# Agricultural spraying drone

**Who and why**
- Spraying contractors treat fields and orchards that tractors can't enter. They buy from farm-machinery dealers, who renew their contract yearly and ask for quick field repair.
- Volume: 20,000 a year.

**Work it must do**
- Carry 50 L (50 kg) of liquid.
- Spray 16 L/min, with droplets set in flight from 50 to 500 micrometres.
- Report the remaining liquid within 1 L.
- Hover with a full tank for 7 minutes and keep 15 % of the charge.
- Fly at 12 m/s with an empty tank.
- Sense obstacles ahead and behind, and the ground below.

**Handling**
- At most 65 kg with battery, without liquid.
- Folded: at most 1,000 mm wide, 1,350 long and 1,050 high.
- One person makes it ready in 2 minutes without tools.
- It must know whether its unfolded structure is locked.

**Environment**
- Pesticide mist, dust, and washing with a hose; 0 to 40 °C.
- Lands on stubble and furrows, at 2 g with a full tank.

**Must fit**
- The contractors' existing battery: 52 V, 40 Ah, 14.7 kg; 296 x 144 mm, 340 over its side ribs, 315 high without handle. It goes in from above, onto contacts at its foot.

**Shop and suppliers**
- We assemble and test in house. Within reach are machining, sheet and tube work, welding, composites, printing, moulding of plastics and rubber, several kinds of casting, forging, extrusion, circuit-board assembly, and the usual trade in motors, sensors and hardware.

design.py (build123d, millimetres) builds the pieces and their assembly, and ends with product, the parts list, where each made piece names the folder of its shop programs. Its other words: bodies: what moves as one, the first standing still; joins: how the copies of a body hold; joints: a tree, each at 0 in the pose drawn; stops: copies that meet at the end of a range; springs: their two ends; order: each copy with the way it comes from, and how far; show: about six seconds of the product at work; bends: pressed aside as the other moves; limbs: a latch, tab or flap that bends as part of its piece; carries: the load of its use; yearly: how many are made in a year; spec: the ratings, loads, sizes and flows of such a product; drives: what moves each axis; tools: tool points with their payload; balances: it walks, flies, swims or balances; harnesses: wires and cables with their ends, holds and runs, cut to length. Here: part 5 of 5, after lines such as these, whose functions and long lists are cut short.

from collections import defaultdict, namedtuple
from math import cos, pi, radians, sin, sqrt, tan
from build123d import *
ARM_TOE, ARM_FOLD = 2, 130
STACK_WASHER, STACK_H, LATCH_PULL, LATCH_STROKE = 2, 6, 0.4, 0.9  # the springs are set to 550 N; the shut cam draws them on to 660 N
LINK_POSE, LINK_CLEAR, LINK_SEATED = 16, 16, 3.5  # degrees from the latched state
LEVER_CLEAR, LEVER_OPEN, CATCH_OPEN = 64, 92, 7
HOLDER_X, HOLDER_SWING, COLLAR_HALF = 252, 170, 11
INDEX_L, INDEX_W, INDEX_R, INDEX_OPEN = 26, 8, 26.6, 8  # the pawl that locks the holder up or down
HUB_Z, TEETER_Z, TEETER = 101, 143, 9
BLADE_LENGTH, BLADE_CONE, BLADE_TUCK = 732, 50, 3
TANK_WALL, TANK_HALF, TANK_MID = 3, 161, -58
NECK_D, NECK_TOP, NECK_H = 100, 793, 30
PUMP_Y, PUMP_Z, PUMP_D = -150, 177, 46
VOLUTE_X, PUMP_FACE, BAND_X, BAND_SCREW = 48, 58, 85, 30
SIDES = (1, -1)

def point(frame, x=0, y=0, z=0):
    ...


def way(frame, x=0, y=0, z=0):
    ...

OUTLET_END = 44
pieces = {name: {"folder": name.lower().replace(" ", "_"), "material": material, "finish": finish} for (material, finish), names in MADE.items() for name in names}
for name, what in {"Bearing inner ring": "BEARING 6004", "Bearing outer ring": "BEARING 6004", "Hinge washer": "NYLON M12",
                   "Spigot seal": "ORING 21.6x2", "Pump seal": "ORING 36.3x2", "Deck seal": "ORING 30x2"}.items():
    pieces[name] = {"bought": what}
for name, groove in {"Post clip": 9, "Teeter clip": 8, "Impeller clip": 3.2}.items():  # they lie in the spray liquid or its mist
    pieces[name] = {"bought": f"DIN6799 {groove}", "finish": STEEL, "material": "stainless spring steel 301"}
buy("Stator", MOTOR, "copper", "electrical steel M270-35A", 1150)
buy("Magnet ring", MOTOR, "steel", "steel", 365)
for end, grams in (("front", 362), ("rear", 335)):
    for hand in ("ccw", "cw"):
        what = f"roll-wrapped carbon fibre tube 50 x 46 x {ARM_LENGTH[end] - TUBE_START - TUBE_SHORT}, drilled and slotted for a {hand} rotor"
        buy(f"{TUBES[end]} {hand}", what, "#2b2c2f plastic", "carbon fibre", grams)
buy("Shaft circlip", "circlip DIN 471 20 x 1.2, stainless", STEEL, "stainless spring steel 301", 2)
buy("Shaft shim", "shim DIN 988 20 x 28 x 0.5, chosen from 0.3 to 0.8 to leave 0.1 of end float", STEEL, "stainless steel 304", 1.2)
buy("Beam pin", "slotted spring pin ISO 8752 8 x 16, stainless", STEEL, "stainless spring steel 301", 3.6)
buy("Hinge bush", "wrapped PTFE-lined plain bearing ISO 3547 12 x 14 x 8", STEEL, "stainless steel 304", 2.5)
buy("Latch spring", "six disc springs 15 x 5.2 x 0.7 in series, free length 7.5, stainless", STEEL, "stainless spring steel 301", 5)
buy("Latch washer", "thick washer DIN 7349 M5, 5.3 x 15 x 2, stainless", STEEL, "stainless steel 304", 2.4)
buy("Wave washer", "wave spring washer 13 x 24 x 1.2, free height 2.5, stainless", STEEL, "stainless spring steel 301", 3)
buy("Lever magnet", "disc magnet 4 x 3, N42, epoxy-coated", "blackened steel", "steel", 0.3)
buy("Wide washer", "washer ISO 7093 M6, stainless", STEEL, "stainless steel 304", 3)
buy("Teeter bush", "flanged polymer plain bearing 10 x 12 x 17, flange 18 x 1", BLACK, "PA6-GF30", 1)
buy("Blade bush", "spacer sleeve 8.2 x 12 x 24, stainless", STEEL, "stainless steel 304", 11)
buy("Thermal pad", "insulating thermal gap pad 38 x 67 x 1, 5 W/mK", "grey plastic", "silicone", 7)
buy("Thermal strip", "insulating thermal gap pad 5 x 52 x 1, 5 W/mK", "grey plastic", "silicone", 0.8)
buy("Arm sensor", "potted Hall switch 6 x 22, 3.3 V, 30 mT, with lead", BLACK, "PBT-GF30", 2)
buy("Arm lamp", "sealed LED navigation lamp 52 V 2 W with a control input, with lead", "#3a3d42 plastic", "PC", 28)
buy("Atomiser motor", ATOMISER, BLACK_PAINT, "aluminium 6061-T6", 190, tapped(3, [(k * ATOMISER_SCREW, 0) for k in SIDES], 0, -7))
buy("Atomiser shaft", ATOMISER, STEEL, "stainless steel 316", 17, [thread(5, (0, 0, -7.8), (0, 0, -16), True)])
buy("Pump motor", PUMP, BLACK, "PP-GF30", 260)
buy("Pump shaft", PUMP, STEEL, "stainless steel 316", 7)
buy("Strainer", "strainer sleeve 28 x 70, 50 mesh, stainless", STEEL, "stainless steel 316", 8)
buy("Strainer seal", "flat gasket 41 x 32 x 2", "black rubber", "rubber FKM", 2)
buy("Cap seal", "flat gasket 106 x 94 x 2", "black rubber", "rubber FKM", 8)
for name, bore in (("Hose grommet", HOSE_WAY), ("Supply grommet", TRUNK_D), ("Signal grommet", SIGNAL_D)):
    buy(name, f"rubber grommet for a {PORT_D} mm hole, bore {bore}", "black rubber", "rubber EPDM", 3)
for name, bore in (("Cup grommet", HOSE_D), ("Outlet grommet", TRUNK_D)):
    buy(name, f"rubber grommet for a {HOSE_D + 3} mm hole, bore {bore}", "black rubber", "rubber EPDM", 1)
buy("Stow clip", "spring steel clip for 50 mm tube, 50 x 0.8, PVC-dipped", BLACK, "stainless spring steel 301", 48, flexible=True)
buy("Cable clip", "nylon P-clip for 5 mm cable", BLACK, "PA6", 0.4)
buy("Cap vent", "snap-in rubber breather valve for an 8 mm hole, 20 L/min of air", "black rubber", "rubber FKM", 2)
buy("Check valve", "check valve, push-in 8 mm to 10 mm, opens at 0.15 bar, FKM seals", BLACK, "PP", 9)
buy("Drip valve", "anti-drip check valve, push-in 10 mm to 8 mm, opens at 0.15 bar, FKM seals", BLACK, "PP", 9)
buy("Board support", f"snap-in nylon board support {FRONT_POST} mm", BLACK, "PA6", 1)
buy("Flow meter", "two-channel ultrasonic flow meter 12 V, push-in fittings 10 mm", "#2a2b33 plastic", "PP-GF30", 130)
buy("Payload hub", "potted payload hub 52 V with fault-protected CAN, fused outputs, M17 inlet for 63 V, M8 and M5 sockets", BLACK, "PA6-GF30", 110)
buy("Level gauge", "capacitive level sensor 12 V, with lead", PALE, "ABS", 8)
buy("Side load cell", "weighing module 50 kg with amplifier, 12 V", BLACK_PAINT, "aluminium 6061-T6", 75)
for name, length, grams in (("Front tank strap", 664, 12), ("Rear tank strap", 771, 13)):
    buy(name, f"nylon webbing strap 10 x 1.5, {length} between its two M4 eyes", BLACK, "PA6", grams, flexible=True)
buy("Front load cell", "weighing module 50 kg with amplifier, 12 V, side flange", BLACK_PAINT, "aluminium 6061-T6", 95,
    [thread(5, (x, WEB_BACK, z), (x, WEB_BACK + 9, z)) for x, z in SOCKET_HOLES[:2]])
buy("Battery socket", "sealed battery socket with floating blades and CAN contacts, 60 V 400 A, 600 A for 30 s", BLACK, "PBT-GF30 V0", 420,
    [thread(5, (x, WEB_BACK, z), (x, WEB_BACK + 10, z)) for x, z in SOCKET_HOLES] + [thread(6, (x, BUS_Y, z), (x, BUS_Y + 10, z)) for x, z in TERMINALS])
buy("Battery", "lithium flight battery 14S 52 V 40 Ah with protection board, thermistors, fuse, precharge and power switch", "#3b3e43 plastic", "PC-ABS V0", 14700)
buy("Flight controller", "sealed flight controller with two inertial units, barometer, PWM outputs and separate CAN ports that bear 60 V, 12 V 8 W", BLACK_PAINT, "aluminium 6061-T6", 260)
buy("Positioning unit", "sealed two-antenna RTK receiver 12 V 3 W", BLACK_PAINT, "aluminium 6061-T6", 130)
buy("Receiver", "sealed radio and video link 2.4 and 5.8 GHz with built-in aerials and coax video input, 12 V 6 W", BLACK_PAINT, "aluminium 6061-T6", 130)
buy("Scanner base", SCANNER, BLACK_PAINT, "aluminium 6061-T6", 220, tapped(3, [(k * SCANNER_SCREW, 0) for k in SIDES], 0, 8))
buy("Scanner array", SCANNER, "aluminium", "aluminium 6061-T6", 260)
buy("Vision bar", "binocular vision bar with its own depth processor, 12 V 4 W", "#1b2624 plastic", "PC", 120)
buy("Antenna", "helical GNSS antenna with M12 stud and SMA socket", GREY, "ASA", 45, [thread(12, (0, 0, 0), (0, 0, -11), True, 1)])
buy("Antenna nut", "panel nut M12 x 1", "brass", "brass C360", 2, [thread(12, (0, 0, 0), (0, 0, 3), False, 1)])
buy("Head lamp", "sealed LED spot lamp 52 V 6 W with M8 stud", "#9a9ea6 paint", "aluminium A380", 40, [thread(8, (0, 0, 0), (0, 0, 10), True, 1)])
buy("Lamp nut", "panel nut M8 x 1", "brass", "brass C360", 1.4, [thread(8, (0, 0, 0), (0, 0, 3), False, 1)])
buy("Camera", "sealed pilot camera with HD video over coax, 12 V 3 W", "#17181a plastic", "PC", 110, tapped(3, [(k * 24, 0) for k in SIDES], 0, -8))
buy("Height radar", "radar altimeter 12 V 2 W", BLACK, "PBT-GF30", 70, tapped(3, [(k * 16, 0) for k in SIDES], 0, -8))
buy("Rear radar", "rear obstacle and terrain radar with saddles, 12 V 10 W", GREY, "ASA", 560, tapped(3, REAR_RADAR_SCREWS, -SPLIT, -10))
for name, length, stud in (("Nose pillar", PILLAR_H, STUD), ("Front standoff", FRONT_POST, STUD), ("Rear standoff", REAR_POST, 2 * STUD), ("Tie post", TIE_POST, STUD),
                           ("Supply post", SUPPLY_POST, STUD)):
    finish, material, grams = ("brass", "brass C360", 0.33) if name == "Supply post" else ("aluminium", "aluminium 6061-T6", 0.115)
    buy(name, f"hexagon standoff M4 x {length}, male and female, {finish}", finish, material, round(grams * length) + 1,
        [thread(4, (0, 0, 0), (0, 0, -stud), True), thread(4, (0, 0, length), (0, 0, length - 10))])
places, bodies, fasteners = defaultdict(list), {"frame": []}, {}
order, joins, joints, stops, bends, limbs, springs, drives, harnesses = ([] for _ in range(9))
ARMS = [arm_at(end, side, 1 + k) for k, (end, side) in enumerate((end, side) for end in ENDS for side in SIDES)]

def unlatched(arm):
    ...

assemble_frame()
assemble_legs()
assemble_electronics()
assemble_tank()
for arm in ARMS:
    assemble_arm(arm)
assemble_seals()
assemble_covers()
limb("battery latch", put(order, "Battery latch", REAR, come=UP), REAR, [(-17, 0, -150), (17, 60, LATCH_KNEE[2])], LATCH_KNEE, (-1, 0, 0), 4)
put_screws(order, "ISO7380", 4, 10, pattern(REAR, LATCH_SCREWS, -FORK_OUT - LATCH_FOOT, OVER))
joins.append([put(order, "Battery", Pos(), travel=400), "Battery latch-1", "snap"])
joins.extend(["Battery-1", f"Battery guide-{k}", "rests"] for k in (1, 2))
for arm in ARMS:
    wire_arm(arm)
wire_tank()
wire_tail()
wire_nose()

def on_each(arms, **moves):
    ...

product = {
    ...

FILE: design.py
    "pieces": pieces,
    "bodies": bodies,
    "joins": joins,
    "joints": sorted(joints, key=lambda joint: joint["on"] != "frame"),
    "stops": stops,
    "bends": bends,
    "limbs": limbs,
    "springs": springs,
    "drives": drives,
    # Rails
    #   52 V main    Battery (14S, 40 Ah, with its own fuse, precharge and power switch) through the Battery socket to the two
    #                Bus plates, 250 A in a loaded hover, 460 A for seconds. The battery's switch is the stop button: it cuts every drive.
    #   52 V arms    Bus plates to each Controller board, 2 x 10 mm2, 59 A in front and 67 A behind in that hover, 119 A for seconds
    #   52 V trunk   Bus plates through two Supply posts to the Rear board; from its 8 A fuse to the Front board, 6 A
    #   52 V payload Front board's 6.3 A fuse to the Payload hub, 4.6 A
    #   52 V outlet  each Controller board's 12.5 A fuse to the arm's lamp (front) or atomiser (rear), 9.6 A
    #   12 V         three converters of 3 A, each behind a 2 A fuse: for the flight controller, the nose's sensors and the tail's
    # Motors
    #   4 rotors     Controller board: twelve 100 V MOSFETs, leg shunts, sensorless (no encoder; it brakes by its bridge), phase leads
    #                3 x 10 mm2. The throttle comes twice: by a PWM wire of its own and by the drive CAN
    #   2 atomisers  a driver in each motor, on the Controller board's outlet, by the cable down the stalk
    #   2 pumps      a driver in each motor, on the Payload hub, 2.3 A each, by the pump cables
    # Three CAN buses leave the flight controller, so that a wet sensor or pump can't silence the drives
    #   drive        the four Controller boards, 250 kbit/s for the sake of the stubs in the arms; each reports its Arm sensor
    #   accessory    camera, scanner, vision bar, height radar and front load cell on the Front board; rear radar, side load cells
    # and battery on the Rear board: one cable each, 500 kbit/s
    #   payload      Payload hub with pumps, flow meter and level gauge, 500 kbit/s
    # The Front board switches the head lamps. There is no fan: the rotors' wash cools the controllers.
    "harnesses": harnesses,
    "order": order,
    "balances": True,
    "tools": [{"on": "Tank-1", "at": [0, TANK_MID, 520], "payload_kg": 50}],
    "carries": [{"on": ["Tank-1"], "newtons": 490}],
    "show": [
        {"move": {name: angle for arm in ARMS for name, angle in unlatched(arm).items()}, "seconds": 0.4},
        {"move": on_each(ARMS, arm=ARM_FOLD), "seconds": 1.6},
        {"move": on_each(ARMS, link=LINK_POSE + LINK_SEATED, lever=LEVER_OPEN, pull=LATCH_STROKE, catch=CATCH_OPEN), "seconds": 0.3},
        {"move": on_each(ARMS, link=LINK_POSE, lever=0), "seconds": 0.4},
        {"move": {**on_each(ARMS, pull=LATCH_PULL, catch=0), **on_each(ARMS[:2], pawl=INDEX_OPEN)}, "seconds": 0.1},
        {"move": on_each(ARMS[:2], holder=HOLDER_SWING), "seconds": 0.5},
        {"move": on_each(ARMS[:2], pawl=0), "seconds": 0.1},
        {"move": {f"{arm.name} blade {k}": 90 + BLADE_TUCK for arm in ARMS for k in "ab"}, "seconds": 0.9},
        {"move": {drive["joint"]: 1440 if "rotor" in drive["joint"] else 2880 for drive in drives}, "seconds": 3, "steady": True},
    ],
    # The mass is an estimate: empty, with its battery.
    "spec": {"grams": 57000, "size": [895, 1190, 950], "volts": 52,
             "loads": [{"on": "Hub yoke-1", "newtons": 445, "way": way(ARMS[0].head, z=1), "at": point(ARMS[0].head, 0, 0, TEETER_Z)}],
             "flows": [{"of": "water", "bar": 0.05, "in": [0, TANK_MID, NECK_TOP - 10], "out": [side * VOLUTE_X, PUMP_Y - OUTLET_END + 2, PUMP_Z]} for side in SIDES]},
}
